We run a chain of marine-equipment shops with rental desks. Boat owners, divers and fish farms ask us for a tethered underwater camera drone, to look at hulls, moorings and nets without sending a diver down.

1. Volume is 4,000 a year. Cost from the factory should stay under 650 euros, without tether and hand controller.
2. It works to 100 m, so 10 bar from outside (IP68), in fresh water and in the sea, among sand and loose fishing line.
3. It goes ahead at 1.5 m/s. It also moves up, down and sideways, turns on the spot, and holds any tilt, even looking straight up.
4. Left alone it floats upright. It stays within 50 g of neutral in fresh water and in the sea, with or without the accessory.
5. An accessory of 0.3 kg, which weighs 0.1 kg in water, hangs underneath on a 1/4-20 tripod screw.
6. It sends 4K video of what lies ahead, and carries two lights of 2,000 lumens.
7. A charge lasts four hours of mostly hovering, with the lights mostly off.
8. It takes the maker's existing tether: a plug with an M12 x 1 nut and a keyed 8 mm nose for seven pins. This brings data, a 5 V "on" line and the charger's 12.9 V at 6 A. The tether breaks at 800 N; the drone must not give way first.
9. It fits our case, 430 x 370 x 160 mm inside, and weighs at most 4.5 kg. It is carried in one hand, with jerks up to 80 N.
10. Our service desks change a damaged thruster or a tired battery with hand tools.

The maker has a general workshop for machining, sheet metal, welding, printing and assembly. It buys castings, mouldings, forgings, extrusions, rubber parts, springs and circuit boards from regular suppliers.

---

**What the water and the user do to it**

Four loads set the structure: 10 bar on everything dry, 800 N aft at the tether, 80 N up on the handle, and the push of the thrusters. Salt water limits the metals to anodised aluminium and 316 stainless steel, apart from what stays dry and the potted or painted metal of the motors. Near-neutral trim means that every gram must be paid for in displaced water.

**Keep only a small part dry**

A sealed outer shell would give the most room. But 10 bar on a back of 200 x 300 mm is 60 kN, which asks for thick walls and a long seal on a curved seam. I let the shell flood through slots in nose and tail, with fourteen small vents in the back. The shell is then a 2.3 mm moulding that carries no pressure.

The dry parts are a round housing and two lamps. The charger's 12.9 V suits three lithium cells in series. Three such rows of 18650 cells give 9 x 3.6 V x 3 Ah = 97 Wh. That block measures 73 mm across its corners, and with its holders it sets the tube's bore at 84 mm.

The tube is 6061, 90 mm outside. Its hoop stress is 1 MPa x 90 / (2 x 3) = 15 MPa of the 240 MPa it bears, and it would buckle only at about 2.2 x 69,000 MPa x (3 / 90)³ = 5.6 MPa, so pressure doesn't settle the 3 mm wall. The seal bores and the countersunk screws at the ends do, where only 2.4 mm is left. Water pressure holds the caps shut; four M3 screws each keep them there at the surface. But gas from a failed cell could shoot a cap off, as each bar inside pushes with 0.1 MPa x 5,610 mm² = 561 N. The rear cap needs a relief valve. This is missed: its flow and its place among the ports, which are all taken, have to be worked out.

**Six motions, six fixed thrusters**

Four thrusters can't command sideways movement and tilt separately. Eight can, with two more motors and drivers to pay for. Six is the least that gives six independent motions. The middle pair points aft for speed and turning. The front pair leans 30° inboard and the rear pair 30° outboard, so lift, sideways push, pitch and roll can be mixed from those four.

Drag at 1.5 m/s, with about 0.03 m² of front and an assumed coefficient of 0.5, is 0.5 x 1000 x 0.5 x 0.03 x 1.5² = 17 N. Each middle thruster must give 8.5 N. Through the 27 cm² between the 66 mm bore and the 30 mm hub, that takes 19 W in ideal flow. The motor gives 0.10 N m x 314 rad/s = 31 W while the pack holds about 10.4 V, and less as it empties. The margin has to cover the propeller's losses and the tether's drag, so speed needs a tank test.

The canted pairs have an easier task. At standstill the same 31 W makes about (2 x 1000 x 0.0027 x 31²)^(1/3) = 17 N each, if the duct's help covers the losses. Holding a tilt takes about 39 N x 3 mm = 0.12 N m, or 0.6 N over the 191 mm between front and rear pairs.

**A thruster with nothing to seal**

Six shaft seals at 10 bar would add friction, wear and cost. The motor runs flooded instead: its stator is potted in epoxy, and the propeller sits straight on the rotor with no gearing. The 316 shaft runs in two polymer sleeves wetted by the water. Peak torque of 0.18 N m scales the thrust to about 30 N. On the sleeve's flange that is 30 N / 26 mm² = 1.15 MPa at up to 1.2 m/s, still to be checked against the sleeve's wear limit.

All six units share carrier, duct, cap and cone; only the propeller comes in two hands. The carrier and propellers are PBT-GF30, for stiffness in water. One thick pylon holds the mounting and the lead, and two thin struts steady the duct. The blade tips clear the duct by about 1 mm. A lip on the hub laps 1.9 mm over the carrier's rim, as a plain 0.6 mm gap there would let thin line straight in to the rotor.

Each pylon ends on a 2 mm bracket of 316. A rear bracket sees 30 N x 42 mm = 1.26 N m. Beside its lead hole 16 mm of width is left, so the stress is about 120 MPa, below the yield of roughly 200 MPa. As the thrust reverses, fatigue at the hole's edge must be calculated too.

**Where 800 N goes**

Hung on the shell's tail, the tether would pull on a thin moulding. Its socket screws into an aluminium stem, and the stem into the housing's rear cap. The cap bears on a buttressed rib in the lower shell. The socket's thinnest neck has 38 mm², so 21 MPa; the stem's thread relief has 55 mm², so 15 MPa. They yield at about 200 and 240 MPa. The cap presses on about 110 mm² of plastic at 7 MPa.

The pull acts 41 mm above the middle of that contact and tries to lift the housing's front. Over the 168 mm between the straps this is about 200 N, or 100 N on each leg of the front strap. The lugs pry, so a screw there can see up to 270 N.

**Floating in two kinds of water**

The tube displaces 1.2 litres, too little for about 4 kg. Rigid foam of 0.2 g/cm³ fills the flanks, nose, back and tail, and leaves the belly to the ballast. The whole displaces about 3.9 litres, so the sea lifts it by 3.9 x 25 = 98 g more than fresh water. The accessory weighs 100 g in water. Both steps equal two steel weights of about 49 g each in water. Four go in for the sea and two for fresh water, and two come out for the accessory.

**Seeing and lighting**

The camera's lens barrel ends 0.3 mm behind a flat 4 mm glass over a 21 mm hole. The stress is 1.24 x 1 MPa x (10.5 / 4)² = 9 MPa. A dome would keep a wider view, but a glass one costs more and an acrylic one scratches. The lamp glasses, 3 mm over 22.8 mm, reach 18 MPa; toughened glass bears about 120 MPa. Each lamp is a turned aluminium body that the water cools. A thermistor lets the controller dim it in air.

**Making 4,000 a year**

Shells, nose, ducts, wing and small covers are PC-ABS mouldings; at this volume their moulds pay. Both shells pull straight off the seam. The canted ducts drop in by upright ways, so no slides are needed, and the few slanted holes are drilled afterwards. Brackets, straps and weights are laser-cut, which needs no press tools. Tube and caps are turned and hard anodised. Motors, connectors, camera, cells and seals are bought.

**Leads, assembly and service**

Six motor leads and two lamp leads plug into keyed sockets on the rear cap, beside a depth sensor and a vacuum test plug. The drive board's heat passes through a soft pad, the tray and two extruded bridges into the tube.

The boards and battery are built onto the rear cap, and the camera onto the front one. The camera's lead has a coil of slack, so either end can come out 200 mm. The housing, rear thrusters and lamps go into the lower shell. The upper shell, with the other four thrusters, stands open while the leads are plugged in, then closes. The nose follows, and twelve screws from below hold the three together. A middle thruster comes off by two M3 screws at its foot, a canted one together with its bracket. The battery comes out as one pack.

**Check against the brief**

1. Cost: not costed; parts and labour have to be summed against the 650 euros before release. One thruster design used six times, no shaft seals, and a small housing in a flooded shell serve it.
2. Depth: tube and glasses hold by calculation, and the connectors are rated for 20 bar. The whole is to be tested, each unit at 15 bar. Sand and line: to be tested, also between hub and carrier, where 0.4 mm is left under the lip.
3. Motions: met in layout. Speed: to be tested, also with the pack nearly empty.
4. Trim: estimated within 25 g, to be tested. Lift acts only 1.5 to 3 mm above the weight, so it rights itself slowly. But 1 mm between them lengthwise would tilt it by 18 to 34°, so that offset has to be worked out for each set of weights.
5. Accessory: met, with a 1/4-20 insert in the belly cover; four M3 screws carry its 3 N.
6. Video: the camera gives 4K; the modem's data rate through the full tether is to be measured. Light: missed, as the 2,000 lumens at each emitter are somewhat less past reflector and glass. A brighter emitter is needed, chosen by the measured loss. If it draws more than the present 14 W, the lamp drivers must change too, as they end at 1.5 A. Behind flat glass the view in water can't exceed about 97°.
7. Four hours: to be tested; the average draw must stay under 97 / 4 = 24 W. Both lights at full take 28 W; at 305 W the pack lasts 19 minutes.
8. Tether: thread and signals met. Charging: met, with two 10 A contacts each way on the drive board, like those of the motors' plugs. Either bears the 6 A alone; two of 3 A would share it without reserve, and the one that takes more would overheat. 800 N: socket and stem hold a straight pull by calculation; a slanting one remains to be calculated; the rib, the rear cap's screws and the strap screws are to be tested.
9. Size: met, 383 x 331 x 143 mm in 430 x 370 x 160 mm. Mass: met, about 4.0 kg of 4.5 kg with all weights. Handle: 80 N straight up puts only 2.7 MPa under the bolt's head. But it sits at the tail, so the drone hangs nose down and the pull also tips the post: to be tested.
10. Service: met, but the shell must be opened for a thruster, and for the battery the housing too, which then needs a vacuum check.

Other weak spots: the four cones that point up each hold up to 5 cm³ of air at their 30° slant until the drone rolls, together up to 20 g of the 50 g allowed, so each needs a vent hole near its tip. With all motors at their peak the cells warm up, and the controller cuts thrust. The stainless screws in the aluminium caps go in with jointing compound against the sea.

**To do next**

The model that follows doesn't have these changes yet. Its release waits for all three.

1. Relief valve in the rear cap.
2. Brighter emitters, with stronger drivers if they draw more.
3. Vent hole in each cone.

design.py (build123d, millimetres) builds the pieces and their assembly, and ends with product, the parts list, where each made piece names the folder of its shop programs. Its other words: bodies: what moves as one, the first standing still; joins: how the copies of a body hold; joints: a tree, each at 0 in the pose drawn; cables: drawn only; order: each copy with the way it comes from, and how far; show: about six seconds of the product at work; yearly: how many are made in a year; spec: the ratings, loads, sizes and flows of such a product; drives: what moves each axis; tools: tool points with their payload; balances: it walks, flies, swims or balances. Part 1 of 3:

FILE: design.py
"""Underwater camera drone: six ducted thrusters round a flooded shell and a dry housing.

x runs across, y from the nose to the tail, z up from the shell's seam.
"""
import functools
import math
from bisect import bisect

from build123d import *


# Skin
LENGTH, WIDTH, HEIGHT = 383, 331, 143
SEAM = 60  # above the floor
WALL = 2.3
DRAFT = 1
# Body rows: y, half width, half depth, height of the raised panel along back and belly
BODY = [(-7, 0, 0, 0), (6, 45, 23.5, 0), (20, 62, 33.2, 0), (50, 82, 45.3, 0.5), (100, 100, 54.8, 2), (155, 107.5, 57.7, 2.3), (220, 105.5, 54.9, 2.1), (280, 94, 47.7, 0.5), (325, 77, 34.5, 0), (352, 54, 21.5, 0), (369, 0, 0, 0)]
PANEL = (0.33, 0.38)  # the panel's edge falls between these shares of the half width
# Shoulder rows: y, middle, half width, height above and below its seam
SHOULDER = [(26, 60, 0, 0, 0), (39, 67, 26, 17.5, 17), (56, 73, 44, 24.5, 24), (88, 60, 72.5, 34, 35), (125, 48, 88.5, 39.5, 44), (160, 48, 80, 38.5, 41.5), (190, 48, 56, 30, 26), (214, 48, 0, 0, 0)]
SHOULDER_Z = 8.5
SEAM_LINE = [(135, SHOULDER_Z), (163, 7), (185, 4), (189, 0)]  # y, z: the seam drops behind the shoulders
NOSE_LINE = [(0, 35), (30, 38.3), (60, 48), (83, 57), (104, 64), (124, 66), (150, 66)]  # x, y of the nose's rear edge
TAIL_D, TAIL_Y = 24, 370
VENTS = [(4.7, 270, 3.2), (4.7, 277, 3.2), (4.7, 284, 2.6), (4.7, 291, 2), (14, 270, 2.2), (14, 277, 2), (14, 284, 1.6)]  # x, y, diameter
SLOTS, SLOT_PITCH, SLOT_W = 7, 7, 2.8
NOSE_SLOT_Z, NOSE_SLOT_L = -25.2, 6.4
TAIL_SLOT_Y, TAIL_SLOT_L = 339, 15
RECESS, RECESS_Y = (36, 29.5, 14.5, 17.5), 4.5  # half width at middle and corner, half height at corner and middle; floor
VIEW_MOUTH, VIEW_THROAT, VIEW_Y = (52, 23.5), (45.5, 20), 8.8
BELLY_Y, BELLY, BELLY_SCREWS, BELLY_POST = 170, (48, 94), (15.7, 30), 7.6  # the cover's middle, width and length; its screws off the middle; their posts
BELLY_FLOOR, BELLY_BACK, BELLY_WALL, TRIM_T = -47.1, -55.2, 1.8, 8  # the pocket's floor, the cover's back, and the weights between them
MOUNT_SEAT, MOUNT_BOSS = (22, -58.9), 13  # the payload's flat seat and its level
MOUNT_THREAD, MOUNT_INSERT, MOUNT_WAIST = (6.35, 1.27, 7.5), (8, 9), (7.6, 2)  # 1/4-20 and its depth; the insert's hexagon and length; its waist
WING_AT, WING, WING_WALL, WING_SCREW_X = (0, 342.4, 60.4), (55, 13.5, 8), 1.8, 42
POST_AT, POST_SWEEP, POST_SEAT = (0, 324.5, 33.4), 37.5, 20  # middle of its foot; degrees aft of upright; slope of its seat
POST = [(-8, 13.2, 19), (-2, 12.4, 15.2), (4, 12.1, 13.7), (14, 11.7, 12.2), (42, 11, 8.8)]  # along it, half width, half chord
POST_BOLT = (6.5, -3.2, 25.8)  # aft of the foot's middle; the nut's and the head's seats along it
POST_SPACER = (7, 22)  # takes the bolt's pull off the post
PEG_X, PEG_D, PEG_L = 9.2, 3.5, 3  # two pegs keep the post from turning on its bolt

# Thrusters: z along the axis from the middle of the duct toward the cone, x toward the pylon
CANT = 30
FRONT_AT, MIDDLE_AT, REAR_AT = (124.5, 125.4, 18), (110, 225.6, 46), (85, 316.7, -12)
MIDDLE_PYLON, REAR_PYLON = 57, 125  # degrees below level; degrees forward from outboard
DUCT_L, DUCT_R, DUCT_RIM_R, BORE_R = 42, 37, 35.3, 33
RIM = DUCT_L / 2
DUCT_GAP = 0.4  # to the shell
DUCT_SCREW_Z, STRUT_ANGLES = -17.8, (120, 240)
SCOOP_L = 60  # the channel that leads water to and from a middle duct, each way
POD_R, CAP_TIP, CAP_Z, SKIRT_Z, HUB_Z, CONE_Z, CONE_TIP = 15, -53, -31, -9, -8.4, 15.5, 45
POD_WALL = 1.8
LIP_R, LIP_L = 14.05, 2.5  # the hub's lip laps over the carrier's rim and keeps line out: middle of their gap, and the lip's length
CAP_SCREW_X, CAP_SCREW_Z = -11.2, -37.8
PYLON_W, PYLON_Z = 9, (-29, -13)
FOOT_X, FOOT_W, FOOT_TOP, FOOT_SCREW, LEAD_Z = (38, 42.2), 24, 6, (7.5, -7.5), -19.5
FOOT_BEVEL = (2.5, 8)  # its upper corners pass the shell's edge
GUSSET_W, GUSSET_X, GUSSET_TOP = 4.6, 22, -4  # rises from the pylon's back to its foot
SHAFT_D, SLEEVE, TUBE_Z = 4, (5.5, 6, 9.5, 0.75), (-32.8, 6.5)  # sleeve: outside, length, flange, its thickness
STATOR_BORE, STATOR_D, STATOR_Z = 9, 20.4, (-7, 5.6)
RING_D, RING_BORE, MAGNET_BORE, RING_Z = 26.4, 24.4, 21.2, (-7.5, 11)
ROTOR_Z, ROTOR_BOSS, PROP_SCREW_R, WEB_T = (7.35, 8.5, 12.5), 8, 8.5, 1.8
FLUSH_D, FLUSH_R, FLUSH_NOTCH = 2.5, 7, 2  # holes through rotor and propeller, and notches under the cone: air leaves, and water reaches the upper sleeve
COLLAR, COLLAR_Z = (8, 5), -38.7  # DIN 705 A 4
CONE_BOSS_Z = 18
BLADES, BLADE_R, BLADE_PITCH, BLADE_TOP, BLADE_HALF = 3, 32, 70, 13.8, (8.5, 6)  # half width at root and tip

# Lamps: z aft from the bezel's face
LAMP_X, LAMP_Y = 95, 54
LAMP_SCOOP = [(14.8, 0.4), (18.5, -0.4), (19.6, -12), (21.5, -34)]  # radius, z
BEZEL_D, BEZEL_BORE, BEZEL_L, BEZEL_PITCH = 30, 24, 5.5, 0.75
LAMP_D, LAMP_Z, LAMP_WAIST, LAMP_WAIST_Z = 33.4, (2.7, 21), 30, (12, 19)
LAMP_GLASS, LAMP_BORE, LAMP_FLOOR, LAMP_LEAD_R = (28.8, 3), 22.8, 15.7, 7.5
LAMP_GROOVE = (12.4, 14.4, 1.15)  # inner and outer radius, depth
LED_D, LED_BOARD = 8.5, (22, 1)
LAMP_STRAP = (0.8, 6.6, 20.5, (-18, -4.5), 1.2)  # thickness, width, screws off the axis, lugs below it, room for its liner
LINER_SQUEEZE, LINER_WRAP = 0.2, 150

# Housing: z aft along its axis
TUBE_D, TUBE_BORE, TUBE_Y = 90, 84, (68, 262)
SEAL_BORE, MOUTH_BORE, MOUTH_L, SPIGOT_L, FLANGE_T = 84.5, 85.2, 8, 19, 3
GROOVE_D, GROOVE_W, GROOVE_Z = 81.3, 2.65, (10, 14.4)  # for O-rings 81 x 2
CAP_BORE, REAR_FLOOR, TUBE_SCREW_Z, TUBE_SCREW_ANGLES = 76, 11, 4.5, (45, 135, 225, 315)
PORT_R, PORT_ANGLES = 27, range(18, 360, 36)
KEYWAY = (12, 36, 2.5)  # clocks the housing in the shell: width, radius of its inner end, corners
STEM_D, STEM_BORE, PILOT_D, PILOT_L, STEM_THREAD_L = 19, 6.5, 14, 4, 7  # M12 x 1 behind a sealed pilot
SOCKET_AF, SOCKET_BORE = 16, 8
SNOUT, SNOUT_Y, SNOUT_D, SNOUT_BORE, CAMERA_Y = (66, 33, 9), (10.5, 32), (70, 76), (63, 69), 36
WINDOW, LENS_BORE, WINDOW_GROOVE = (52, 28.5, 4, 4), 21, (11.3, 13.3, 1.15)  # width, height, corner, thickness
RETAINER_T, RETAINER_OPENING, RETAINER_SCREWS = 1.5, (46.5, 22), (29.4, 5)
CAMERA, CAMERA_SCREW_X = (40, 32, 6), 16
STRAP_Y, STRAP = (82, 250), (1, 10, 52.5, (-24, -24), 1.6)  # as for the lamps

# Inside the housing
CELL_D, CELL_L, CELL_PITCH, STRIP_T = 18.4, 65, 19.4, 0.3  # 18650
HOLDER, HOLDER_FLOOR, HOLDER_H, PACK_Y = 61, 2, 9.8, 88.5
BUFFER, BUFFER_SQUEEZE = (2, 6, 9), 0.25  # rubber between the holders' corners and the tube
TRAY_T, TRAY_Z, TRAY_W, TRAY_TAB_W, TRAY_SCREW_X = 3, -13, 58, 34, 11.5
BRIDGE_X, BRIDGE_L, BRIDGE_T, BRIDGE_END, BRIDGE_SCREWS = 22.5, 60, (5, 3), 55, (25.5, 8)  # inner edge, length, flange and shoe, degrees below level, screws
BRIDGE_PAD, BRIDGE_SQUEEZE = 1, 0.15
BOARD_T, BOARD_Y, BOARD_HOLES, PAD_T, STANDOFF_L = 1.6, 200.5, (18, 32), 3, 18
PAD_SQUEEZE = 0.5  # the drive board presses its gap pad down to the spacers
DRIVE_BOARD, CONTROL_BOARD, CONTROL_NOTCH = (72, 72), (44, 72), (22, 11)  # the battery plug stands in the notch
DRIVER_X, MOTOR_PLUG_X, DRIVER_PITCH = 19, 30.5, 16
MODULE, MODULE_SCREWS = (44, 52, 9), (18, 22)

# Fixings in the shell
SHELL_SCREWS = [(115, 170), (90.5, 271.5), (42.5, 343), (29, 351)]
NOSE_SIDE_SCREW, NOSE_CHIN_SCREW, CHIN_Z, TAB_END = (118, 78), (27, 42), -34.3, 4
BRACKET_T, BRACKET_W, BRACKET_FLANGE, BRACKET_SCREWS = 2, 26, 17, (11, 7.5)
BRACKET_Z = {"front": 24, "middle": 24, "rear": -27}
BRACKET_REACH = {"front": 11.5, "middle": 5, "rear": 13}  # past the last screw, so that the foot bears on both sides of its inserts
STOP_TOP, STOP_RIB, KEY_PLAY = -38.5, 1.4, 0.2
FOAM_X, FOAM_Y, FOAM_UNDER, FOAM_GAP, FOAM_SCREW, FOAM_SEAT = 1, (89, 255), -38, 0.5, (64, 211), (-15, -5)
KEEL_X, NOTCH_X, NOTCH_W, LEDGE_Z = 32, 41, 29, 41  # where a side float ends under the housing; its notches for the brackets; the ledge on which the leads lie
NOSE_FOAM = (69, (30, 64.5), (23, 52))  # half width, limits in y; half width and end of its gap
DECK_PLAN, DECK_UNDER, DECK_GAP = [(99, 233), (93, 264), (56, 289)], (-3, 12), (22, 41)  # x, y; underside, ahead and over the rear brackets; half width and floor of the gap under the vents
DECK_BAY = [(50.5, -10), (50, 20), (43, 30.5), (20, 35)]  # x, z of the room for leads and plugs
TAIL_SECTION, TAIL_PLAN = [(36, -20), (54, 13), (54, SEAM)], [(56, 302), (55, 337), (36, 338), (15, 356)]  # x, z; x, y
TAIL_CHANNEL, TAIL_SLEEVE = (16, 15), 37  # half width and floor of the channel for the post's nut; diameter between the plugs
LANES = {"lamp": (43, 24.5), "front": (46.6, 22), "middle": (47, 16.5)}  # x, z of the leads beside the housing
MOTOR_LEAD, LAMP_LEAD, BATTERY_LEAD, CAMERA_LEAD, BUSH_D = 3.2, 3, 4, 1.5, 10

STATIONS = ("front", "middle", "rear")
SIDES = (1, -1)


def sind(a):
    return math.sin(math.radians(a))


def cosd(a):
    return math.cos(math.radians(a))


def tand(a):
    return math.tan(math.radians(a))


def along_y(x=0, y=0, z=0, way=1):
    """A plane whose normal points aft, or forward."""
    return Plane((x, y, z), x_dir=(1, 0, 0), z_dir=(0, way, 0))


def radial(angle, radius, z):
    """A plane on a cylinder about Z, facing outward."""
    return Plane((radius * cosd(angle), radius * sind(angle), z), x_dir=(0, 0, 1), z_dir=(cosd(angle), sind(angle), 0))


def thruster_plane(station, side=1, toward_pylon=True):
    """Origin in the middle of the duct, z toward the cone, x toward the pylon or else outboard."""
    at, axis, outboard, pylon = {
        "front": (FRONT_AT, (-sind(CANT), 0, cosd(CANT)), (cosd(CANT), 0, sind(CANT)), (-cosd(CANT), 0, -sind(CANT))),
        "middle": (MIDDLE_AT, (0, 1, 0), (1, 0, 0), (-cosd(MIDDLE_PYLON), 0, -sind(MIDDLE_PYLON))),
        "rear": (REAR_AT, (sind(CANT), 0, cosd(CANT)), (cosd(CANT), 0, -sind(CANT)), (cosd(REAR_PYLON) * cosd(CANT), -sind(REAR_PYLON), -cosd(REAR_PYLON) * sind(CANT))),
    }[station]
    at, axis, across = ((side * x, y, z) for x, y, z in (at, axis, pylon if toward_pylon else outboard))
    return Plane(at, x_dir=across, z_dir=axis)


def bracket_plane(station, side=1):
    """Origin on a bracket's outer corner, x from its flange toward the thruster, z toward its leg."""
    thruster = thruster_plane(station, side)
    foot, facing, level = thruster.from_local_coords((FOOT_X[1], 0, FOOT_SCREW[1])), thruster.x_dir, BRACKET_Z[station]
    out = Vector(-facing.X, -facing.Y, 0).normalized()
    corner = Vector(foot.X, foot.Y, level) - out * ((level - foot.Z) * facing.Z / out.dot(facing))
    return Plane(corner, x_dir=out, z_dir=(0, 0, math.copysign(1, foot.Z - level)))


def bracket_screws(station, side=1):
    return [bracket_plane(station, side).from_local_coords((-BRACKET_SCREWS[0], way * BRACKET_SCREWS[1], 0)) for way in SIDES]


def both(*shapes):
    """Shapes of the +x side, and their mirror images."""
    return [*shapes, *(shape.mirror(Plane.YZ) for shape in shapes)]


def turned(points, plane=Plane.XY):
    """A profile of (radius, height), revolved about a plane's normal."""
    with BuildPart() as part:
        with BuildSketch(Plane.XZ):
            Polygon(*points, align=None)
        revolve(axis=Axis.Z)
    return part.part.solid().moved(Location(plane))


def rod(d, z0, z1, plane=Plane.XY, draft=0):
    """A round of diameter d at z0, which grows by its draft toward z1."""
    return turned([(0, z0), (d / 2, z0), (d / 2 + abs(z1 - z0) * tand(draft), z1), (0, z1)], plane)


def upright(x, y):
    return Plane((x, y, 0))


def pad(xs, ys, z0, z1, draft=0, plane=Plane.XY):
    """A block of these limits at z0, which grows by its draft toward z1."""
    grow = 2 * abs(z1 - z0) * tand(draft)
    with BuildPart() as part:
        for z, more in ((z0, 0), (z1, grow)):
            with BuildSketch(Plane((sum(xs) / 2, sum(ys) / 2, z))):
                Rectangle(abs(xs[1] - xs[0]) + more, abs(ys[1] - ys[0]) + more)
        loft()
    return part.part.solid().moved(Location(plane))


# ---------------------------------------------------------------- skin


def faired(rows, column, y, power=2):
    """A row's size at y, on a fair curve; squares are faired so that the ends close round."""
    ys, values = [r[0] for r in rows], [r[column] ** power for r in rows]
    k = min(max(bisect(ys, y) - 1, 0), len(ys) - 2)

    def slope(i):
        j = min(max(i, 1), len(ys) - 2)
        before, after = ((values[n + 1] - values[n]) / (ys[n + 1] - ys[n]) for n in (j - 1, j))
        return before + (after - before) * (2 * ys[i] - ys[j - 1] - ys[j]) / (ys[j + 1] - ys[j - 1])

    h = ys[k + 1] - ys[k]
    t = (y - ys[k]) / h
    value = (1 - t) ** 2 * ((1 + 2 * t) * values[k] + t * h * slope(k)) + t * t * ((3 - 2 * t) * values[k + 1] - (1 - t) * h * slope(k + 1))
    return max(value, 0) ** (1 / power)


def inset(size, at, wall):
    """A size that changes along the body, a wall further in."""
    return min(size(at + wall * sind(a)) - wall * cosd(a) for a in range(-88, 89, 2))


def stations(first, last, count):
    """Places for a loft's sections, closer toward its round ends."""
    return [(first + last) / 2 - (last - first) / 2 * cosd(12 + 156 * k / (count - 1)) / cosd(12) for k in range(count)]


def ring(points, angles):
    return Wire([Edge.make_spline(points, periodic=True, parameters=[*angles, angles[0] + 360])])


def body_section(y, wall=0):
    """Half width and half depth."""
    return [inset(functools.partial(faired, BODY, column), y, wall) for column in (1, 2)]


def shoulder_section(y, wall=0):
    """Middle, half width, height above and below, and the height of its widest line, which the seam follows."""
    middle = faired(SHOULDER, 1, y, 1)
    edge = inset(lambda at: faired(SHOULDER, 1, at, 1) + faired(SHOULDER, 2, at), y, wall)
    return [middle, edge - middle, *(inset(functools.partial(faired, SHOULDER, column), y, wall) for column in (3, 4)), SHOULDER_Z - (max(y - FRONT_AT[1], 0) / 28) ** 2]


def panel(y, share):
    t = min(max((PANEL[1] - abs(share)) / (PANEL[1] - PANEL[0]), 0), 1)
    return faired(BODY, 3, y, 1) * t * t * (3 - 2 * t)


def skin_z(x, y, half):
    """Height of the upper (1) or lower (-1) skin."""
    wide, deep = body_section(y)
    heights = [(deep + panel(y, x / wide)) * math.sqrt(1 - (x / wide) ** 2)] if x < wide else []
    if y < SEAM_LINE[-1][0]:
        middle, wide, *deep, level = shoulder_section(y)
        if middle < x < middle + wide:
            heights.append(half * level + deep[half < 0] * math.sqrt(1 - ((x - middle) / wide) ** 2))
    return half * max(heights)


def seam_z(y):
    for (y0, z0), (y1, z1) in zip(SEAM_LINE, SEAM_LINE[1:]):
        if y < y1:
            return z0 + (z1 - z0) * max(y - y0, 0) / (y1 - y0)
    return 0


@functools.cache
def body(wall=0):
    quarter = [8, 14.5, 18, 19.5, 20.8, 22.1, 23.6, 27, 36, 52, 71]
    half = [0, *quarter, 90, *(180 - a for a in reversed(quarter))]
    angles = [*half, *(180 + a for a in half)]
    sections = []
    for y in stations(BODY[0][0] + 3 + wall, BODY[-1][0] - 0.4 - 1.1 * wall, 22):
        wide, deep = body_section(y, wall)
        sections.append(ring([Vector(wide * sind(a), y, (deep + panel(y, sind(a))) * cosd(a)) for a in angles], angles))
    return Solid.make_loft(sections)


@functools.cache
def shoulder(wall=0):
    angles = list(range(180, 540, 20))
    sections = []
    for y in stations(SHOULDER[0][0] + 0.5 + 1.3 * wall, SHOULDER[-1][0] - 6 - wall, 18):
        middle, wide, high, low, level = shoulder_section(y, wall)
        inboard = wide * 30 / (30 + wide)  # it stays clear of the centre line
        sections.append(ring([Vector(middle + (wide if cosd(a) > 0 else inboard) * cosd(a), y, level + (high if sind(a) > 0 else low) * sind(a)) for a in angles], angles))
    return Solid.make_loft(sections)


@functools.cache
def hull(wall=0):
    """Body, shoulders and tail boss as one solid; with a wall, the room inside them."""
    with BuildPart() as part:
        add([body(wall), *both(shoulder(wall)), rod(STEM_D + 0.2 if wall else TAIL_D, TAIL_Y - 18, TAIL_Y + wall, along_y())])
    return part.part


@functools.cache
def ahead(gap=0):
    """All that lies ahead of the nose's rear edge."""
    reach = NOSE_LINE[-1][0]
    with BuildPart() as part:
        with BuildSketch(Plane((0, gap, -100))):
            with BuildLine():
                edge = Spline(*[(-x, y) for x, y in NOSE_LINE[:0:-1]], *NOSE_LINE)
                Polyline(edge @ 1, (reach, -60), (-reach, -60), edge @ 0)
            make_face()
        extrude(amount=200, dir=(0, 0, 1))
    return part.part


@functools.cache
def beyond_seam(half):
    """All that lies above (1) or below (-1) the seam."""
    with BuildPart() as part:
        with BuildSketch(Plane.YZ):
            Polygon((-100, SHOULDER_Z), *SEAM_LINE, (500, 0), (500, 200 * half), (-100, 200 * half), align=None)
        extrude(amount=250, both=True)
    return part.part


def barrel(gap=DUCT_GAP):
    """Three points on the outside of a duct."""
    return (DUCT_RIM_R + gap, -RIM - gap), (DUCT_R + gap, 0), (DUCT_RIM_R + gap, RIM + gap)


def scoop(wall=0):
    """The channel in the flank ahead of and behind a middle duct."""
    r, tip = BORE_R + wall, SCOOP_L + wall
    with BuildPart() as part:
        with BuildSketch(Plane.XZ):
            with BuildLine():
                for way in SIDES:
                    EllipticalCenterArc((0, way * RIM), r, tip - RIM, start_angle=0, arc_size=way * 90)
                Line((r, -RIM), (r, RIM))
                Line((0, -tip), (0, tip))
            make_face()
        revolve(axis=Axis.Z)
    return part.part.solid().moved(Location(thruster_plane("middle", toward_pylon=False)))


def duct_seat(station, tunnel=0):
    """The room of a duct; with a tunnel that leads on from one rim, it is open to the outboard side."""
    rim0, crown, rim1 = barrel()
    with BuildPart() as part:
        with BuildSketch(Plane.YZ) as profile:
            with BuildLine():
                ThreePointArc(rim0, crown, rim1)
                Polyline(rim1, (0, rim1[1]), (0, rim0[1]), rim0)
            make_face()
            if tunnel:
                with Locations((BORE_R / 2, tunnel * DUCT_L / 2)):
                    Rectangle(BORE_R, DUCT_L)
        revolve(axis=Axis.Z, revolution_arc=180 if tunnel else 360)
        if tunnel:
            extrude(part.faces().filter_by(Plane.YZ), amount=DUCT_R, dir=(1, 0, 0))
    return part.part.moved(Location(thruster_plane(station, toward_pylon=False)))


def shaft_over(points, plane, z, half):
    """An upright way from the seam's side to a plane, over the plan of some points."""
    centre = sum(points, Vector()) / len(points)
    with BuildPart() as part:
        for height, grow in ((centre.Z + half * 30, 1), (centre.Z - half * 50, 1.02)):
            with BuildSketch(Plane((centre.X, centre.Y, height))):
                with BuildLine():
                    plan = [((p.X - centre.X) * grow, (p.Y - centre.Y) * grow) for p in points]
                    Spline(*plan, periodic=True) if len(plan) > 4 else Polyline(*plan, close=True)
                make_face()
        loft()
        split(bisect_by=plane.offset(z), keep=Keep.BOTTOM if half > 0 else Keep.TOP)
    return part.part


def duct_way(station, half):
    """The way by which a canted duct drops into the half shell that carries it."""
    plane = thruster_plane(station, toward_pylon=False)
    rim = half * (RIM + DUCT_GAP)
    heights = [-math.copysign(abs(cosd(a)) ** 0.6, cosd(a)) * rim for a in range(0, 360, 15)]
    radii = [DUCT_R - (DUCT_R - DUCT_RIM_R) * (z / rim) ** 2 + 1.6 * DUCT_GAP for z in heights]
    return shaft_over([plane.from_local_coords((r * cosd(a), r * sind(a), z)) for a, r, z in zip(range(0, 360, 15), radii, heights)], plane, rim, half)


def tunnel_lip(station, half):
    """A low wall between a duct's rim and the skin of the other half shell."""
    plane = thruster_plane(station, toward_pylon=False).offset(half * (RIM + DUCT_GAP))
    r = BORE_R + WALL
    with BuildPart() as part:
        for height, grow in ((-20, 0), (40, 1)):
            with BuildSketch(Plane(plane.origin + Vector(0, 0, half * height))):
                Ellipse(r * cosd(CANT) + grow, r + grow)
        loft()
        split(bisect_by=plane, keep=Keep.TOP if half > 0 else Keep.BOTTOM)
    return part.part


def pylon_notch(station):
    """Room for a pylon where it stands out past its duct's rim."""
    plane, w, low = thruster_plane(station), PYLON_W / 2 + DUCT_GAP, PYLON_Z[0] - DUCT_GAP
    if station == "front":
        with BuildPart() as part:
            with BuildSketch(Plane.XZ):
                Polygon((BORE_R - 3, low), (BORE_R + DUCT_GAP, low), (BORE_R + 5.5, 2 - RIM), (BORE_R - 3, 2 - RIM), align=None)
            extrude(amount=w, both=True)
        return part.part.moved(Location(plane))
    if station == "middle":
        corners = [plane.from_local_coords((x, y, z)) for x in (BORE_R - 5, BORE_R + 4) for y in (-w, w) for z in (low, 2 - RIM)]
        xs, ys, zs = ([min(values), max(values)] for values in zip(*corners))
        return pad(xs, ys, zs[0], zs[1] + 10, DRAFT)
    return shaft_over([plane.from_local_coords(p) for p in ((BORE_R - 4, -w, low), (BORE_R + 9, -w, low), (BORE_R + 9, w, 1 - RIM), (BORE_R - 4, w, 1 - RIM))], plane, low, -1)


def boss(x, y, top, half, screw=2.9, rib=None):
    """A screw boss from its top to the skin, cored to the wall's level; a rib along a direction bears a bracket's moment."""
    skin = skin_z(x, y, half)
    with BuildPart() as part:
        add(rod(2 * screw + 0.4, top, skin + half * 8, upright(x, y), 0.5))
        if rib is not None:
            add(pad((BRACKET_SCREWS[0] - BRACKET_FLANGE, BRACKET_SCREWS[0] - 2), (-0.6, 0.6), 0, abs(skin - top) + 8, 0.5, Plane((x, y, top), x_dir=rib, z_dir=(0, 0, half))))
        add(rod(0.84 * screw, top, skin - half * (WALL + 0.5), upright(x, y), -0.55), mode=Mode.SUBTRACT)
    return part.part


def well(x, y, seat, top, screw=2.9):
    """The recess in which a screw's head sits, from below, and the hole above it."""
    head, hole = screw + 0.2, screw / 2 + 0.2
    return turned([(0, seat - 40), (head + 40 * tand(0.5), seat - 40), (head, seat), (hole, seat), (hole, top + 1), (0, top + 1)], upright(x, y))


def pillar(x, y, top, screw=2.9):
    """The wall round a well."""
    return rod(2 * screw + 3.6, top, top - 40, upright(x, y), 0.5)


def saddle(x, z, d, y, half_w, top):
    """A rib across the lower shell in which a round body lies."""
    with BuildPart() as part:
        add(pad((x - half_w, x + half_w), (y - 0.6, y + 0.6), top, top - 32, 0.5))
        add(rod(d, y - 3, y + 3, along_y(x, 0, z)), mode=Mode.SUBTRACT)
    return part.part


def end_stop(y, way, ribs, length):
    """A buttressed rib across the lower shell, on which a cap of the housing bears."""
    half = max(ribs) + 4
    with BuildPart() as part:
        add(pad((-half, half), (y, y + way * 1.2), STOP_TOP, -55, 0.5))
        add(both(*(pad((x - STOP_RIB / 2, x + STOP_RIB / 2), (y + way * 0.6, y + way * length), STOP_TOP, -55, 0.5) for x in ribs)))
    return part.part


def rear_stop():
    """Takes the tether's pull, on buttresses that run out into the rising floor; the middle two reach forward into the cap's keyway."""
    y, key = TUBE_Y[1] + FLANGE_T + 0.3, KEYWAY[0] / 2 - KEY_PLAY
    with BuildPart() as part:
        add(end_stop(y, 1, (key - STOP_RIB / 2, 11, 17), 42))
        add(both(pad((key - STOP_RIB, key), (y - FLANGE_T, y + 1), STOP_TOP, -55, 0.5)))
    return part.part


def oval(grow, z0, z1, draft=0):
    """The belly cover's outline, grown, at z0; it grows by its draft toward z1."""
    with BuildPart() as part:
        with BuildSketch(Plane((0, BELLY_Y, z0))):
            SlotOverall(BELLY[1] + 2 * grow, BELLY[0] + 2 * grow, rotation=90)
        extrude(amount=z1 - z0, taper=-draft)
    return part.part


def post_seat():
    return Plane(POST_AT, x_dir=(1, 0, 0), z_dir=(0, sind(POST_SEAT), cosd(POST_SEAT)))


def post_axis():
    return Plane(POST_AT, x_dir=(1, 0, 0), z_dir=(0, sind(POST_SWEEP), cosd(POST_SWEEP)))


def post_bolt(z=0):
    return Plane(post_seat().from_local_coords((0, POST_BOLT[0], z)), x_dir=(1, 0, 0), z_dir=post_seat().z_dir)


def post_pegs():
    """Planes across the post's axis, where its pegs leave the seat."""
    return [Plane(post_axis().from_local_coords((side * PEG_X, 0, 0)), z_dir=post_axis().z_dir) for side in SIDES]


def post_print(grow, z0, z1):
    """The post's foot, grown, as an upright prism between two levels of its seat."""
    foot = (post_body().moved(Location(post_axis())) & Face.make_rect(80, 80, post_seat())).bounding_box()
    with BuildPart() as part:
        with BuildSketch(Plane((0, foot.center().Y, 0))):
            Ellipse(foot.size.X / 2 + grow + 0.2, foot.size.Y / 2 + grow + 0.5)
        extrude(amount=60)
        split(bisect_by=post_seat().offset(z0))
        split(bisect_by=post_seat().offset(z1), keep=Keep.BOTTOM)
    return part.part


def moulding(outside, room, within, added=(), drilled=()):
    """A thin moulding: its outside less the room inside, on one side of its parting."""
    with BuildPart() as part:
        add(outside)
        add(within, mode=Mode.INTERSECT)
        add(room, mode=Mode.SUBTRACT)
        if added:
            add(added)
        if drilled:
            add(drilled, mode=Mode.SUBTRACT)
    return part.part


SPIGOT_H = 1.5  # the upper shell's bosses enter the lower one's pillars


def screw_level(y):
    """Where a boss of the upper shell meets its pillar."""
    return round(seam_z(y) - SPIGOT_H, 1)


@functools.cache
def upper_shell_forms():
    """Outside, room, side of the parting, what stands past the seam, and drilled holes."""
    front = thruster_plane("front", toward_pylon=False)
    with BuildPart() as outside:
        add(hull())
        add(both(rod(2 * BORE_R, RIM, 3 * RIM, front), scoop()), mode=Mode.SUBTRACT)
        add(both(duct_seat("middle")), mode=Mode.SUBTRACT)
        add(both(pylon_notch("middle")), mode=Mode.SUBTRACT)
        add([post_print(0.2, 0, 8), *both(*(rod(d, skin_z(x, y, 1) - 5, SEAM, upright(x, y)) for x, y, d in VENTS))], mode=Mode.SUBTRACT)
    with BuildPart() as room:
        add(hull(WALL))
        add(both(rod(2 * (BORE_R + WALL), RIM - 2, 3 * RIM, front), scoop(WALL), tunnel_lip("rear", 1)), mode=Mode.SUBTRACT)
        add(both(duct_way("front", 1), duct_seat("rear", 1)))
        add(ahead(0.05))
        add(both(*(boss(x, y, -2 * SPIGOT_H, 1) for x, y in SHELL_SCREWS), boss(*NOSE_SIDE_SCREW, SHOULDER_Z + 1, 1)), mode=Mode.SUBTRACT)
        add(both(*(boss(*at, 1, rib=bracket_plane(station).x_dir) for station in STATIONS[:2] for at in bracket_screws(station))), mode=Mode.SUBTRACT)
        add(post_print(2, POST_BOLT[1], 8), mode=Mode.SUBTRACT)
    with BuildPart() as spigots:
        for x, y in SHELL_SCREWS:
            add(both(turned([(1.2, screw_level(y)), (3, screw_level(y)), (3, seam_z(y) + 1), (1.2, seam_z(y) + 1)], upright(x, y))))
    return outside.part, room.part, beyond_seam(1), spigots.part.solids(), [rod(4.5, -8, 4, post_bolt()), *(rod(PEG_D + 0.1, -6, 2, at) for at in post_pegs())]


def make_upper_shell():
    return moulding(*upper_shell_forms())


def belly_screws():
    return [(BELLY_SCREWS[0] * cosd(a), BELLY_Y + BELLY_SCREWS[1] * sind(a)) for a in range(0, 360, 90)]


def lamp_lugs():
    """x, y and z of the bosses under a lamp's strap."""
    return [(LAMP_X + way * LAMP_STRAP[2], LAMP_Y + sum(LAMP_WAIST_Z) / 2, SHOULDER_Z + z) for way, z in zip((-1, 1), LAMP_STRAP[3])]


@functools.cache
def lower_shell_forms():
    rear = thruster_plane("rear", toward_pylon=False)
    lamp_y = lamp_lugs()[0][1]
    with BuildPart() as slots:
        for z, grow in ((-12, 0), (-40, 1)):
            with BuildSketch(Plane((0, TAIL_SLOT_Y, z))):
                SlotOverall(TAIL_SLOT_L + grow, SLOT_W + grow, rotation=90)
        loft()
    with BuildPart() as pocket:  # the cover sits on four posts with inserts, however many weights lie round them
        add(oval(0.15, BELLY_FLOOR, -SEAM - 2, DRAFT))
        add([rod(BELLY_POST, BELLY_BACK, BELLY_FLOOR + 1, upright(x, y), DRAFT) for x, y in belly_screws()], mode=Mode.SUBTRACT)
        add([turned([(0, BELLY_BACK - 1), (2, BELLY_BACK - 1), (2, BELLY_BACK + 4), (1.7, BELLY_BACK + 4), (1.6, BELLY_FLOOR), (0, BELLY_FLOOR)], upright(x, y)) for x, y in belly_screws()])
    with BuildPart() as outside:
        add(hull())
        add(both(rod(2 * BORE_R, -RIM, -3.5 * RIM, rear)), mode=Mode.SUBTRACT)
        add(both(*(well(x, y, screw_level(y) - 2, screw_level(y)) for x, y in SHELL_SCREWS), well(*NOSE_SIDE_SCREW, SHOULDER_Z - 3, SHOULDER_Z - 1), well(*NOSE_CHIN_SCREW, CHIN_Z - 2, CHIN_Z, 2.2)), mode=Mode.SUBTRACT)
        with GridLocations(SLOT_PITCH, 0, SLOTS, 1):
            add(slots.part, mode=Mode.SUBTRACT)
        add(pocket.part, mode=Mode.SUBTRACT)
    with BuildPart() as room:
        add(hull(WALL))
        add(both(rod(2 * (BORE_R + WALL), 2 - RIM, -3.5 * RIM, rear), tunnel_lip("front", -1)), mode=Mode.SUBTRACT)
        add(both(duct_way("rear", -1), duct_seat("front", -1)))
        add(both(pylon_notch("front"), pylon_notch("rear")))
        add(ahead(0.05))
        add(both(*(pillar(x, y, seam_z(y) + 2) for x, y in SHELL_SCREWS), pillar(*NOSE_SIDE_SCREW, SHOULDER_Z - 1), pillar(*NOSE_CHIN_SCREW, CHIN_Z, 2.2) - ahead(0.05)), mode=Mode.SUBTRACT)
        add(both(*(rod(6.3, screw_level(y), seam_z(y) + 3, upright(x, y)) for x, y in SHELL_SCREWS)))
        add(both(*(boss(*at, -1, rib=bracket_plane("rear").x_dir) for at in bracket_screws("rear")), *(boss(STRAP[2], y, STRAP[3][0], -1) for y in STRAP_Y), boss(*FOAM_SCREW, FOAM_SEAT[0], -1), *(boss(*at, -1, 2.2) for at in lamp_lugs())), mode=Mode.SUBTRACT)
        add([saddle(0, 0, TUBE_D, y + way * 4, 28, -34) for y in STRAP_Y for way in SIDES], mode=Mode.SUBTRACT)
        add([end_stop(TUBE_Y[0] - FLANGE_T - 0.3, -1, (5, 15), 13), rear_stop()], mode=Mode.SUBTRACT)
        add(both(*(saddle(LAMP_X, SHOULDER_Z, LAMP_WAIST, lamp_y + way * 2.6, 13, 2) for way in SIDES)), mode=Mode.SUBTRACT)
        add(oval(WALL, BELLY_FLOOR + BELLY_WALL, -SEAM - 2, DRAFT), mode=Mode.SUBTRACT)
    return outside.part, room.part, beyond_seam(-1), [], []


def make_lower_shell():
    return moulding(*lower_shell_forms())


def camera_recess(wall=0):
    """The sunk field round the window and the tunnel to it."""
    wide, corner_x, corner_z, high = RECESS
    with BuildPart() as part:
        for y, shrink in ((-12, -2), (-0.5, 0), (RECESS_Y + wall, 1)):
            x, z = wall - 1.2 * shrink, wall - 3.6 * shrink
            with BuildSketch(along_y(y=y)):
                with BuildLine():
                    for way in SIDES:
                        ThreePointArc((way * (corner_x + x), -corner_z - z * 0.4), (way * (wide + x), 0), (way * (corner_x + x), corner_z + z * 0.4))
                        ThreePointArc((-corner_x - x, way * (corner_z + z * 0.4)), (0, way * (high + z)), (corner_x + x, way * (corner_z + z * 0.4)))
                make_face()
        loft(ruled=True)
        for y, (w, h) in ((RECESS_Y - 0.5, VIEW_MOUTH), (VIEW_Y + (0 if wall else 0.5), VIEW_THROAT)):
            with BuildSketch(along_y(y=y)):
                RectangleRounded(w + 2 * wall, h + 2 * wall, 1.5 + wall)
        loft()
    return part.part


@functools.cache
def nose_forms():
    lamp, annulus = along_y(LAMP_X, LAMP_Y, SHOULDER_Z), LAMP_Z[0] - 0.2
    (hole, _), (flat, _), *flare = LAMP_SCOOP
    with BuildPart() as slot:
        for y, grow in ((-10, 0.5), (24, 0)):
            with BuildSketch(along_y(0, y, NOSE_SLOT_Z)):
                RectangleRounded(SLOT_W + grow, NOSE_SLOT_L + grow, 0.8)
        loft()
    with BuildPart() as outside:
        add(hull())
        add([camera_recess(), *both(turned([(0, annulus + 1), (hole, annulus + 1), *LAMP_SCOOP, (0, flare[-1][1])], lamp))], mode=Mode.SUBTRACT)
        with GridLocations(SLOT_PITCH, 0, SLOTS, 1):
            add(slot.part, mode=Mode.SUBTRACT)
    (side_x, side_y), (chin_x, chin_y) = NOSE_SIDE_SCREW, NOSE_CHIN_SCREW
    tabs = both(pad((side_x - 3.4, side_x + 2.8), (-SHOULDER_Z - 0.92, -SHOULDER_Z + 0.92), side_y + TAB_END, LAMP_Y - 6, 0.55, along_y()),
                pad((chin_x - 3.5, chin_x + 3.5), (-CHIN_Z - 4.5, -CHIN_Z - 0.08), chin_y + TAB_END, 18, 0.55, along_y()),
                pad((19, 20.4), (-36, -32), 42, 18, 0.55, along_y()))
    with BuildPart() as room:
        add(hull(WALL))
        add([camera_recess(2), *both(turned([(0, annulus), (flat + 1.8, annulus), *((r + WALL, z) for r, z in flare), (0, flare[-1][1])], lamp))], mode=Mode.SUBTRACT)
        add(tabs, mode=Mode.SUBTRACT)
    with BuildPart() as behind:
        add(tabs)
        add(ahead(-0.55), mode=Mode.SUBTRACT)
    return outside.part, room.part, ahead(-0.05), behind.part.solids(), both(rod(3.3, 0, 2 * SHOULDER_Z, upright(side_x, side_y)), rod(1.8, CHIN_Z - 1, CHIN_Z + 6, upright(chin_x, chin_y)))


def make_nose():
    return moulding(*nose_forms())


BELLY_SEAT = BELLY_BACK - 1.6  # under the heads of the cover's screws
MOUNT_TOP = BELLY_FLOOR - 0.3


def mount_plane():
    return Plane((0, BELLY_Y, MOUNT_SEAT[1]), x_dir=(1, 0, 0), z_dir=(0, 0, -1))


def mount_blank():
    """The insert's outside: its hexagon holds it against turning, its waist against pulling."""
    (flats, length), (waist, wide) = MOUNT_INSERT, MOUNT_WAIST
    with BuildPart() as part:
        with BuildSketch():
            RegularPolygon(flats / 2, 6, major_radius=False)
        extrude(amount=-length)
        add(washer(waist, 2 * flats, wide, -(length + wide) / 2), mode=Mode.SUBTRACT)
    return part.part


def make_mount_insert():
    with BuildPart() as part:
        add(mount_blank())
        Hole(MOUNT_THREAD[0] / 2, MOUNT_THREAD[2])
    return part.part


def make_belly_cover():  # carries a 1/4-20 tripod socket, ISO 1222
    with BuildPart() as part:
        add(oval(0, BELLY_BACK, -SEAM - 2, -DRAFT))
        add(body(), mode=Mode.INTERSECT)
        add(rod(MOUNT_BOSS, MOUNT_TOP, BELLY_BACK, upright(0, BELLY_Y), DRAFT))
        add([rod(MOUNT_SEAT[0], 0, 4, mount_plane(), DRAFT), mount_plane() * mount_blank(), *(well(x, y, BELLY_SEAT, BELLY_BACK, 3) for x, y in belly_screws())], mode=Mode.SUBTRACT)
    return part.part


def make_trim_weight():
    with BuildPart() as part:
        with BuildSketch():
            SlotOverall(BELLY[1] - 0.4, BELLY[0] - 0.4, rotation=90)
            with Locations((0.2, 0.2)):
                Rectangle(*BELLY, align=Align.MIN, mode=Mode.INTERSECT)
            Circle(MOUNT_BOSS / 2 + 0.5, mode=Mode.SUBTRACT)
            with Locations((BELLY_SCREWS[0], 0), (0, BELLY_SCREWS[1])):
                Circle(BELLY_POST / 2 + 0.4, mode=Mode.SUBTRACT)
        extrude(amount=TRIM_T)
    return part.part


@functools.cache
def wing(wall=0):
    span, chord, deep = WING
    angles = list(range(90, 450, 30))
    sections = []
    for x in stations(0.15 + 1.2 * wall - span, span - 0.15 - 1.2 * wall, 17):
        wide, high = (inset(lambda at: size * max(1 - abs(at / span) ** 2.4, 0) ** 0.46, x, wall) for size in (chord, deep))
        sections.append(ring([Vector(x, wide * cosd(a), high * sind(a)) for a in angles], angles))
    return Solid.make_loft(sections)


WING_JOINT, WING_SEAT = -1.6, -3.2  # where its bosses meet, and where the screws' heads sit


def wing_half(half):
    return pad((-100, 100), (-60, 60), 0, 50 * half)


def wing_top_forms():
    bosses = both(turned([(0.9, WING_JOINT), (2.3, WING_JOINT), (2.4, 8), (0, 8), (0, 4.2), (0.9, 4.2)], upright(WING_SCREW_X, 0)))
    with BuildPart() as room:
        add(wing(WING_WALL))
        add(bosses, mode=Mode.SUBTRACT)
    return wing(), room.part, wing_half(1), [b & pad((-60, 60), (-9, 9), WING_JOINT, 1) for b in bosses], []


def make_wing_top():
    return moulding(*wing_top_forms())


def wing_bolt():
    head = post_bolt(POST_BOLT[2])
    return Plane(head.origin - Vector(WING_AT), x_dir=head.x_dir, z_dir=head.z_dir)


def wing_underside_forms():
    spacer = wing_bolt().offset(POST_SPACER[1] - POST_BOLT[2])
    with BuildPart() as foot:
        add(rod(POST_SPACER[0] + 1.5, -10, -4, upright(0, spacer.origin.Y), DRAFT))
        split(bisect_by=spacer)
    with BuildPart() as outside:
        add([wing(), foot.part])
        add(both(well(WING_SCREW_X, 0, WING_SEAT, WING_JOINT, 2.2)), mode=Mode.SUBTRACT)
    with BuildPart() as seat:
        add(rod(9, 0, -12, upright(0, wing_bolt().origin.Y), DRAFT))
        split(bisect_by=wing_bolt(), keep=Keep.BOTTOM)
    with BuildPart() as room:
        add(wing(WING_WALL))
        add([seat.part, *both(rod(7.4, 1, -9, upright(WING_SCREW_X, 0), DRAFT))], mode=Mode.SUBTRACT)
        add(both(rod(4.9, WING_JOINT, 2, upright(WING_SCREW_X, 0))))
    return outside.part, room.part, wing_half(-1), [], [rod(4.5, -8, 1, wing_bolt())]


def make_wing_underside():
    return moulding(*wing_underside_forms())


@functools.cache
def post_body(wall=0):
    with BuildPart() as part:
        for z, wide, chord in POST:
            with BuildSketch(Plane.XY.offset(z)):
                Ellipse(wide - wall, chord - wall)
        loft()
    return part.part


def tail_post_forms():
    """Along its own axis; its top is hollowed to the wing, and two ribs inside it end in the pegs."""
    into = Location(post_axis()).inverse()
    above_seat = pad((-60, 60), (-60, 60), 0, 80, 0, Plane(into * Location(post_seat())))
    ribs = both(rod(PEG_D - 0.05, -PEG_L, POST[-1][0], upright(PEG_X, 0), 0.5))
    with BuildPart() as outside:
        add(post_body())
        add(wing().moved(into * Pos(WING_AT) * Pos(0, 0, -0.02)), mode=Mode.SUBTRACT)
    with BuildPart() as room:
        add(post_body(2))
        add(ribs, mode=Mode.SUBTRACT)
    return outside.part.solids().sort_by(Axis.Z)[0], room.part, above_seat, [rib - above_seat for rib in ribs], []


def make_tail_post():
    return moulding(*tail_post_forms())


# ---------------------------------------------------------------- thrusters


def round_piece(outside, inside=()):
    """A turned piece between two profiles of (radius, z), each listed with z rising."""
    first, last = outside[0][1], outside[-1][1]
    inside = inside or [(0, first), (0, last)]
    closed = [(0, first)] * (inside[0][1] > first) + list(inside) + [(0, last)] * (inside[-1][1] < last)
    return turned([*outside, *reversed(closed)])


def drilled(d, depth, plane, tap=0, tap_depth=0):
    """A blind hole against a plane's normal, with the drill's point and its thread."""
    thread = [(tap / 2, -tap_depth), (d / 2, -tap_depth)] if tap else []
    return turned([(0, 1), ((tap or d) / 2, 1), *thread, (d / 2, -depth), (0, -depth - d / 2 * tand(31))], plane)


def countersunk(d, head, depth, plane):
    return turned([(0, 1), (head / 2 + 1, 1), (d / 2, (d - head) / 2), (d / 2, -depth), (0, -depth)], plane)


def duct_screws():
    return [radial(a, DUCT_R - (DUCT_R - DUCT_RIM_R) * (DUCT_SCREW_Z / RIM) ** 2 - 0.1, DUCT_SCREW_Z) for a in STRUT_ANGLES]


def duct_moulding():
    with BuildPart() as part:
        with BuildSketch(Plane.XZ) as section:
            with BuildLine():
                low, crown, high = barrel(0)
                ThreePointArc(low, crown, high)
                Polyline(high, (BORE_R, RIM), (BORE_R - RIM * tand(0.6), 0), (BORE_R, -RIM), low)
            make_face()
            fillet(section.vertices().filter_by(lambda v: abs(v.Y) > 1), 0.7)
        revolve(axis=Axis.Z)
        add(pad((BORE_R - 3, DUCT_R + 3), (-PYLON_W / 2, PYLON_W / 2), PYLON_Z[1] + 0.05, -RIM - 1, DRAFT), mode=Mode.SUBTRACT)
        add(pad((BORE_R - 3, DUCT_R + 3), (-GUSSET_W / 2 - 0.1, GUSSET_W / 2 + 0.1), GUSSET_TOP + 0.1, PYLON_Z[1], DRAFT), mode=Mode.SUBTRACT)
    return part.part


def make_duct():
    with BuildPart() as part:
        add(duct_moulding())
        add([countersunk(2.2, 4, 5, at) for at in duct_screws()], mode=Mode.SUBTRACT)
    return part.part


def strut():
    """Swept, streamlined and flared at both ends; widest on the parting."""
    rows = [(13.2, 4, -30.5, -16.5), (16, 2.2, -28.6, -17.6), (20, 1.5, -26.6, -17), (25, 1.5, -24.5, -15.2), (29, 2.7, -23, -14), (33.5, 5.5, -21.9, -13)]  # radius, half width, from, to
    angles = list(range(90, 450, 30))
    with BuildPart() as part:
        add(Solid.make_loft([ring([Vector(r, w * cosd(a), -RIM + (top + RIM if sind(a) > 0 else -RIM - low) * sind(a)) for a in angles], angles) for r, w, low, top in rows]))
        add(turned([(POD_R - 1.2, -35), (BORE_R + 0.1, -35), (BORE_R - 0.15, -10), (POD_R - 1.2, -10)]), mode=Mode.INTERSECT)
    return part.part


def lead_way():
    """The slot through the pylon, which widens toward its foot."""
    with BuildPart() as part:
        for x, grow in ((POD_R - 4.5, 0), (FOOT_X[1] + 1, 0.6)):
            with BuildSketch(Plane.YZ.offset(x)):
                with Locations((0, sum(PYLON_Z) / 2)):
                    SlotOverall(PYLON_Z[1] - PYLON_Z[0] - 5 + grow, MOTOR_LEAD + 0.7 + grow, rotation=90)
        loft()
    return part.part


def foot_screws(x=FOOT_X[1]):
    return [Plane((x, way * FOOT_SCREW[0], FOOT_SCREW[1]), x_dir=(0, 1, 0), z_dir=(1, 0, 0)) for way in SIDES]

def gusset():
    """Doubles the pylon's depth where it passes the duct."""
    root = PYLON_Z[1] - 1
    with BuildPart() as part:
        with BuildSketch(Plane.XZ):
            Polygon((GUSSET_X, root), (FOOT_X[0] + 1, root), (FOOT_X[0] + 1, GUSSET_TOP), (BORE_R, GUSSET_TOP), align=None)
        extrude(amount=GUSSET_W, both=True)
        add(pad((0, FOOT_X[1]), (-GUSSET_W / 2, GUSSET_W / 2), GUSSET_TOP, root, DRAFT), mode=Mode.INTERSECT)
    return part.part


def carrier_moulding():
    (base, top), seat, inner = TUBE_Z, SLEEVE[0] / 2 - 0.15, POD_R - POD_WALL - 0.1
    with BuildPart() as part:
        add(turned([(seat, base + 0.45), (seat + 0.45, base), (inner, base), (inner, CAP_Z), (POD_R - 0.15, CAP_Z), (POD_R, -RIM), (POD_R - 0.15, SKIRT_Z - LIP_L), (LIP_R - 0.15, SKIRT_Z - LIP_L), (LIP_R - 0.2, SKIRT_Z), (inner, SKIRT_Z), (inner - 0.3, CAP_Z + 2), (inner - 2, CAP_Z + 0.4),
                    (5.5, CAP_Z + 0.4), (5.15, STATOR_Z[0]), (STATOR_BORE / 2 - 0.04, STATOR_Z[0]), (STATOR_BORE / 2 - 0.2, top), (seat + 0.45, top), (seat, top - 0.45), (seat, top - SLEEVE[1]), (2.5, top - SLEEVE[1]), (2.25, -RIM), (2.4, base + SLEEVE[1]), (seat, base + SLEEVE[1])]))
        with PolarLocations(0, 2, STRUT_ANGLES[0], 2 * (STRUT_ANGLES[1] - STRUT_ANGLES[0])):
            add(strut())
        with BuildSketch(Plane.YZ.offset(inner + 0.3)) as pylon:
            side = [(PYLON_W / 2 - 0.25, PYLON_Z[0]), (PYLON_W / 2 - 0.05, -RIM), (PYLON_W / 2 - 0.25, PYLON_Z[1])]
            Polygon(*side, *[(-y, z) for y, z in reversed(side)], align=None)
            fillet(pylon.vertices().filter_by(lambda v: abs(v.Y + RIM) > 1), 2)
        extrude(amount=FOOT_X[0] - inner + 1)
        with BuildSketch(Plane.XZ):
            Polygon((BORE_R, PYLON_Z[0]), (BORE_R + 4, -RIM), (FOOT_X[1] + 1, -RIM), (FOOT_X[1] + 1, PYLON_Z[0] - 1), (BORE_R, PYLON_Z[0] - 1), align=None)
        extrude(amount=PYLON_W, both=True, mode=Mode.SUBTRACT)
        add([gusset(), pad((FOOT_X[0], FOOT_X[1] + 0.4), (-FOOT_W / 2, FOOT_W / 2), -RIM, FOOT_TOP, -0.6)])
        with BuildSketch(Plane.YZ.offset(FOOT_X[1])):
            for way in SIDES:
                Polygon((way * (FOOT_W / 2 - FOOT_BEVEL[0]), FOOT_TOP), (way * FOOT_W / 2, FOOT_TOP), (way * FOOT_W / 2, FOOT_TOP - FOOT_BEVEL[1]), align=None)
        extrude(amount=FOOT_X[1] - BORE_R, both=True, mode=Mode.SUBTRACT)
        split(bisect_by=Plane.YZ.offset(FOOT_X[1]), keep=Keep.BOTTOM)
        add(lead_way(), mode=Mode.SUBTRACT)
        add([rod(4, -6, 1, at) for at in foot_screws()], mode=Mode.SUBTRACT)
        add(rod(4.8, CAP_Z, CAP_Z + 3.2, upright(CAP_SCREW_X, 0), -DRAFT))
        add([rod(1.8, CAP_SCREW_Z, CAP_Z + 4, upright(CAP_SCREW_X, 0)), *(rod(2.5, base - 1, CAP_Z + 1, upright(0, way * 8.2)) for way in SIDES)], mode=Mode.SUBTRACT)  # screw pilot; water for the sleeves
    return part.part


STRUT_PILOT = 8.6  # from the screw's head


def sleeve_seats():
    return [Plane((0, 0, z), z_dir=(0, 0, way)) for z, way in zip(TUBE_Z, (-1, 1))]


def make_motor_carrier():
    with BuildPart() as part:
        add(carrier_moulding())
        add([drilled(SLEEVE[0], SLEEVE[1], at) for at in sleeve_seats()], mode=Mode.SUBTRACT)  # reamed H7
        add([drilled(1.6, STRUT_PILOT, at) for at in duct_screws()], mode=Mode.SUBTRACT)
    return part.part


def pod_cap_forms():
    solids = []
    for wall in (0, POD_WALL):
        with BuildPart() as dome:
            with BuildSketch(Plane.XZ):
                with Locations((0, CAP_Z + 1)):
                    Ellipse(POD_R - 0.1 - wall + 0.1 * bool(wall), CAP_Z + 1 - CAP_TIP - wall)
                split(bisect_by=Plane.YZ)
            revolve(axis=Axis.Z)
        solids.append(dome.part)
    screw = upright(CAP_SCREW_X, 0)
    with BuildPart() as outside:
        add(solids[0])
        add([well(CAP_SCREW_X, 0, CAP_SCREW_Z, TUBE_Z[0], 2.2), pad((CAP_SCREW_X - 6, CAP_SCREW_X - 0.6), (-2.2, 2.2), CAP_SCREW_Z, CAP_TIP, 0.5)], mode=Mode.SUBTRACT)  # open to the side
    with BuildPart() as room:
        add(solids[1])
        add([rod(5.4, TUBE_Z[0], CAP_SCREW_Z, screw, 0.5), rod(7.6, CAP_SCREW_Z + POD_WALL, CAP_TIP, screw, 0.5)], mode=Mode.SUBTRACT)
    return outside.part, room.part, pad((-60, 60), (-60, 60), CAP_Z, CAP_TIP - 50), [], []


def make_pod_cap():
    return moulding(*pod_cap_forms())


def blade_loft(hand, under=None):
    """A blade, wider than its plan; or, down to the level under, all that lies beneath its middle."""
    sections = []
    for r, thick in ((11, 2.4), (18, 2), (25, 1.7), (34, 1.3)):
        slope, half = hand * BLADE_PITCH / (2 * math.pi * r), BLADE_HALF[0] + (BLADE_HALF[1] - BLADE_HALF[0]) * (r - 11) / (BLADE_R - 11)
        steep, reach = math.hypot(1, slope), half + 1
        back, crown, front = (Vector(r, y, BLADE_TOP - abs(slope) * half + slope * y) for y in (-reach, 0, reach))
        edge, belly = Vector(0, 0, 0.4 * steep), Vector(0, 0, thick / 2 * steep)
        if under is None:
            sections.append(Wire([Edge.make_three_point_arc(back + edge, crown + belly, front + edge), Edge.make_line(front + edge, front - edge), Edge.make_three_point_arc(front - edge, crown - belly, back - edge), Edge.make_line(back - edge, back + edge)]))
        else:
            sections.append(Wire.make_polygon([back, front, (r, reach, under), (r, -reach, under)]))
    return Solid.make_loft(sections)


def blade_plan():
    """What a blade covers, seen along the axis, with draft."""
    with BuildPart() as part:
        for z, grow in ((CONE_Z, 0), (HUB_Z - 8, 0.4)):
            with BuildSketch(Plane.XY.offset(z)):
                Polygon((11.5, -BLADE_HALF[0] - grow), (BLADE_R + 1, -BLADE_HALF[1] - grow), (BLADE_R + 1, BLADE_HALF[1] + grow), (11.5, BLADE_HALF[0] + grow), align=None)
        loft()
        add(turned([(POD_R - 1, HUB_Z - 8), (BLADE_R + 0.3, HUB_Z - 8), (BLADE_R - 0.1, CONE_Z), (POD_R - 1, CONE_Z)]), mode=Mode.INTERSECT)
    return part.part


def flush_holes():
    return [upright(0, way * FLUSH_R) for way in SIDES]


def propeller(hand):
    web, bore = ROTOR_Z[2], RING_D / 2 + 0.1
    root = turned([(POD_R - 0.8, HUB_Z), (POD_R + 0.15, HUB_Z), (POD_R + 0.45, CONE_Z), (POD_R - 0.8, CONE_Z)])  # under a blade the hub's draft is reversed
    with BuildPart() as part:
        add(turned([(bore + 0.3, HUB_Z), (LIP_R + 0.2, HUB_Z), (LIP_R + 0.25, HUB_Z - LIP_L), (POD_R + 0.05, HUB_Z - LIP_L), (POD_R + 0.1, HUB_Z), (POD_R - 0.2, CONE_Z), (bore, CONE_Z), (bore, web + WEB_T), (ROTOR_BOSS / 2 + 0.05, web + WEB_T), (ROTOR_BOSS / 2 + 0.05, web), (bore, web)]))
        with PolarLocations(0, BLADES):
            add(blade_loft(hand) & blade_plan())
            add(blade_loft(hand, HUB_Z - 7) & blade_plan() & root)
        with Locations((0, 0, web)), PolarLocations(PROP_SCREW_R, 2):
            Cylinder(1.15, 4 * WEB_T, mode=Mode.SUBTRACT)
        add([rod(FLUSH_D, web, CONE_Z, at) for at in flush_holes()], mode=Mode.SUBTRACT)
        with PolarLocations(0, BLADES, 180 / BLADES):
            add(pad((bore - 1, POD_R + 1), (-FLUSH_NOTCH / 2, FLUSH_NOTCH / 2), web + WEB_T, CONE_Z + 1, DRAFT), mode=Mode.SUBTRACT)
    return part.part


def make_right_hand_propeller():
    return propeller(1)


def make_left_hand_propeller():
    with BuildPart() as part:
        add(propeller(1).mirror(Plane.XZ))
    return part.part


def ogive(z, wall=0):
    length, base = CONE_TIP - CONE_Z, POD_R - 0.15
    arc = (length ** 2 + base ** 2) / (2 * base)
    return math.sqrt((arc - wall) ** 2 - (z - CONE_Z + 0.4) ** 2) - arc + base, z


def make_cone():
    """Screws onto the shaft's end."""
    hollow = CONE_Z + 21.5
    with BuildPart() as part:
        with BuildSketch(Plane.XZ):
            with BuildLine():
                tip = ogive(CONE_TIP - 0.9)
                ThreePointArc(ogive(CONE_Z), ogive(30), tip)
                Polyline(tip, (0, CONE_TIP - 0.6), (0, CONE_TIP - 4), (1.5, CONE_TIP - 5), (1.7, CONE_BOSS_Z + 4), (2, CONE_BOSS_Z + 4), (2, CONE_BOSS_Z), (3.7, CONE_BOSS_Z), (3.9, hollow), ogive(hollow, POD_WALL))
                ThreePointArc(ogive(hollow, POD_WALL), ogive(27, POD_WALL), ogive(CONE_Z, POD_WALL))
                Line(ogive(CONE_Z, POD_WALL), ogive(CONE_Z))
            make_face()
        revolve(axis=Axis.Z)
    return part.part


def rotor_hub_profiles():
    thrust, low, top = ROTOR_Z
    boss_r, spigot, rim = ROTOR_BOSS / 2, RING_BORE / 2 - 0.03, RING_D / 2
    outside = [(boss_r - 0.3, thrust), (boss_r, thrust + 0.3), (boss_r, low), (spigot - 0.4, low), (spigot, low + 0.4), (spigot, RING_Z[1]), (rim, RING_Z[1]), (rim, top - 0.4), (rim - 0.4, top), (boss_r, top), (boss_r, CONE_Z - 0.4), (boss_r - 0.4, CONE_Z)]
    return outside, [(SHAFT_D / 2 + 0.3, thrust), (SHAFT_D / 2, thrust + 0.3), (SHAFT_D / 2, CONE_Z)]


def make_rotor_hub():
    with BuildPart() as part:
        add(round_piece(*rotor_hub_profiles()))
        with Locations((0, 0, ROTOR_Z[2])), PolarLocations(PROP_SCREW_R, 2):
            Hole(1)  # M2
        with Locations(*(at.offset(ROTOR_Z[2]) for at in flush_holes())):
            Hole(FLUSH_D / 2)
    return part.part


JOURNAL_D, SEAT_D = SHAFT_D - 0.04, SHAFT_D + 0.03
SHAFT_Z, SHAFT_NECK = (COLLAR_Z - 0.8, CONE_BOSS_Z + 6), (3.4, 2.65)  # the collar's screw bears in the neck
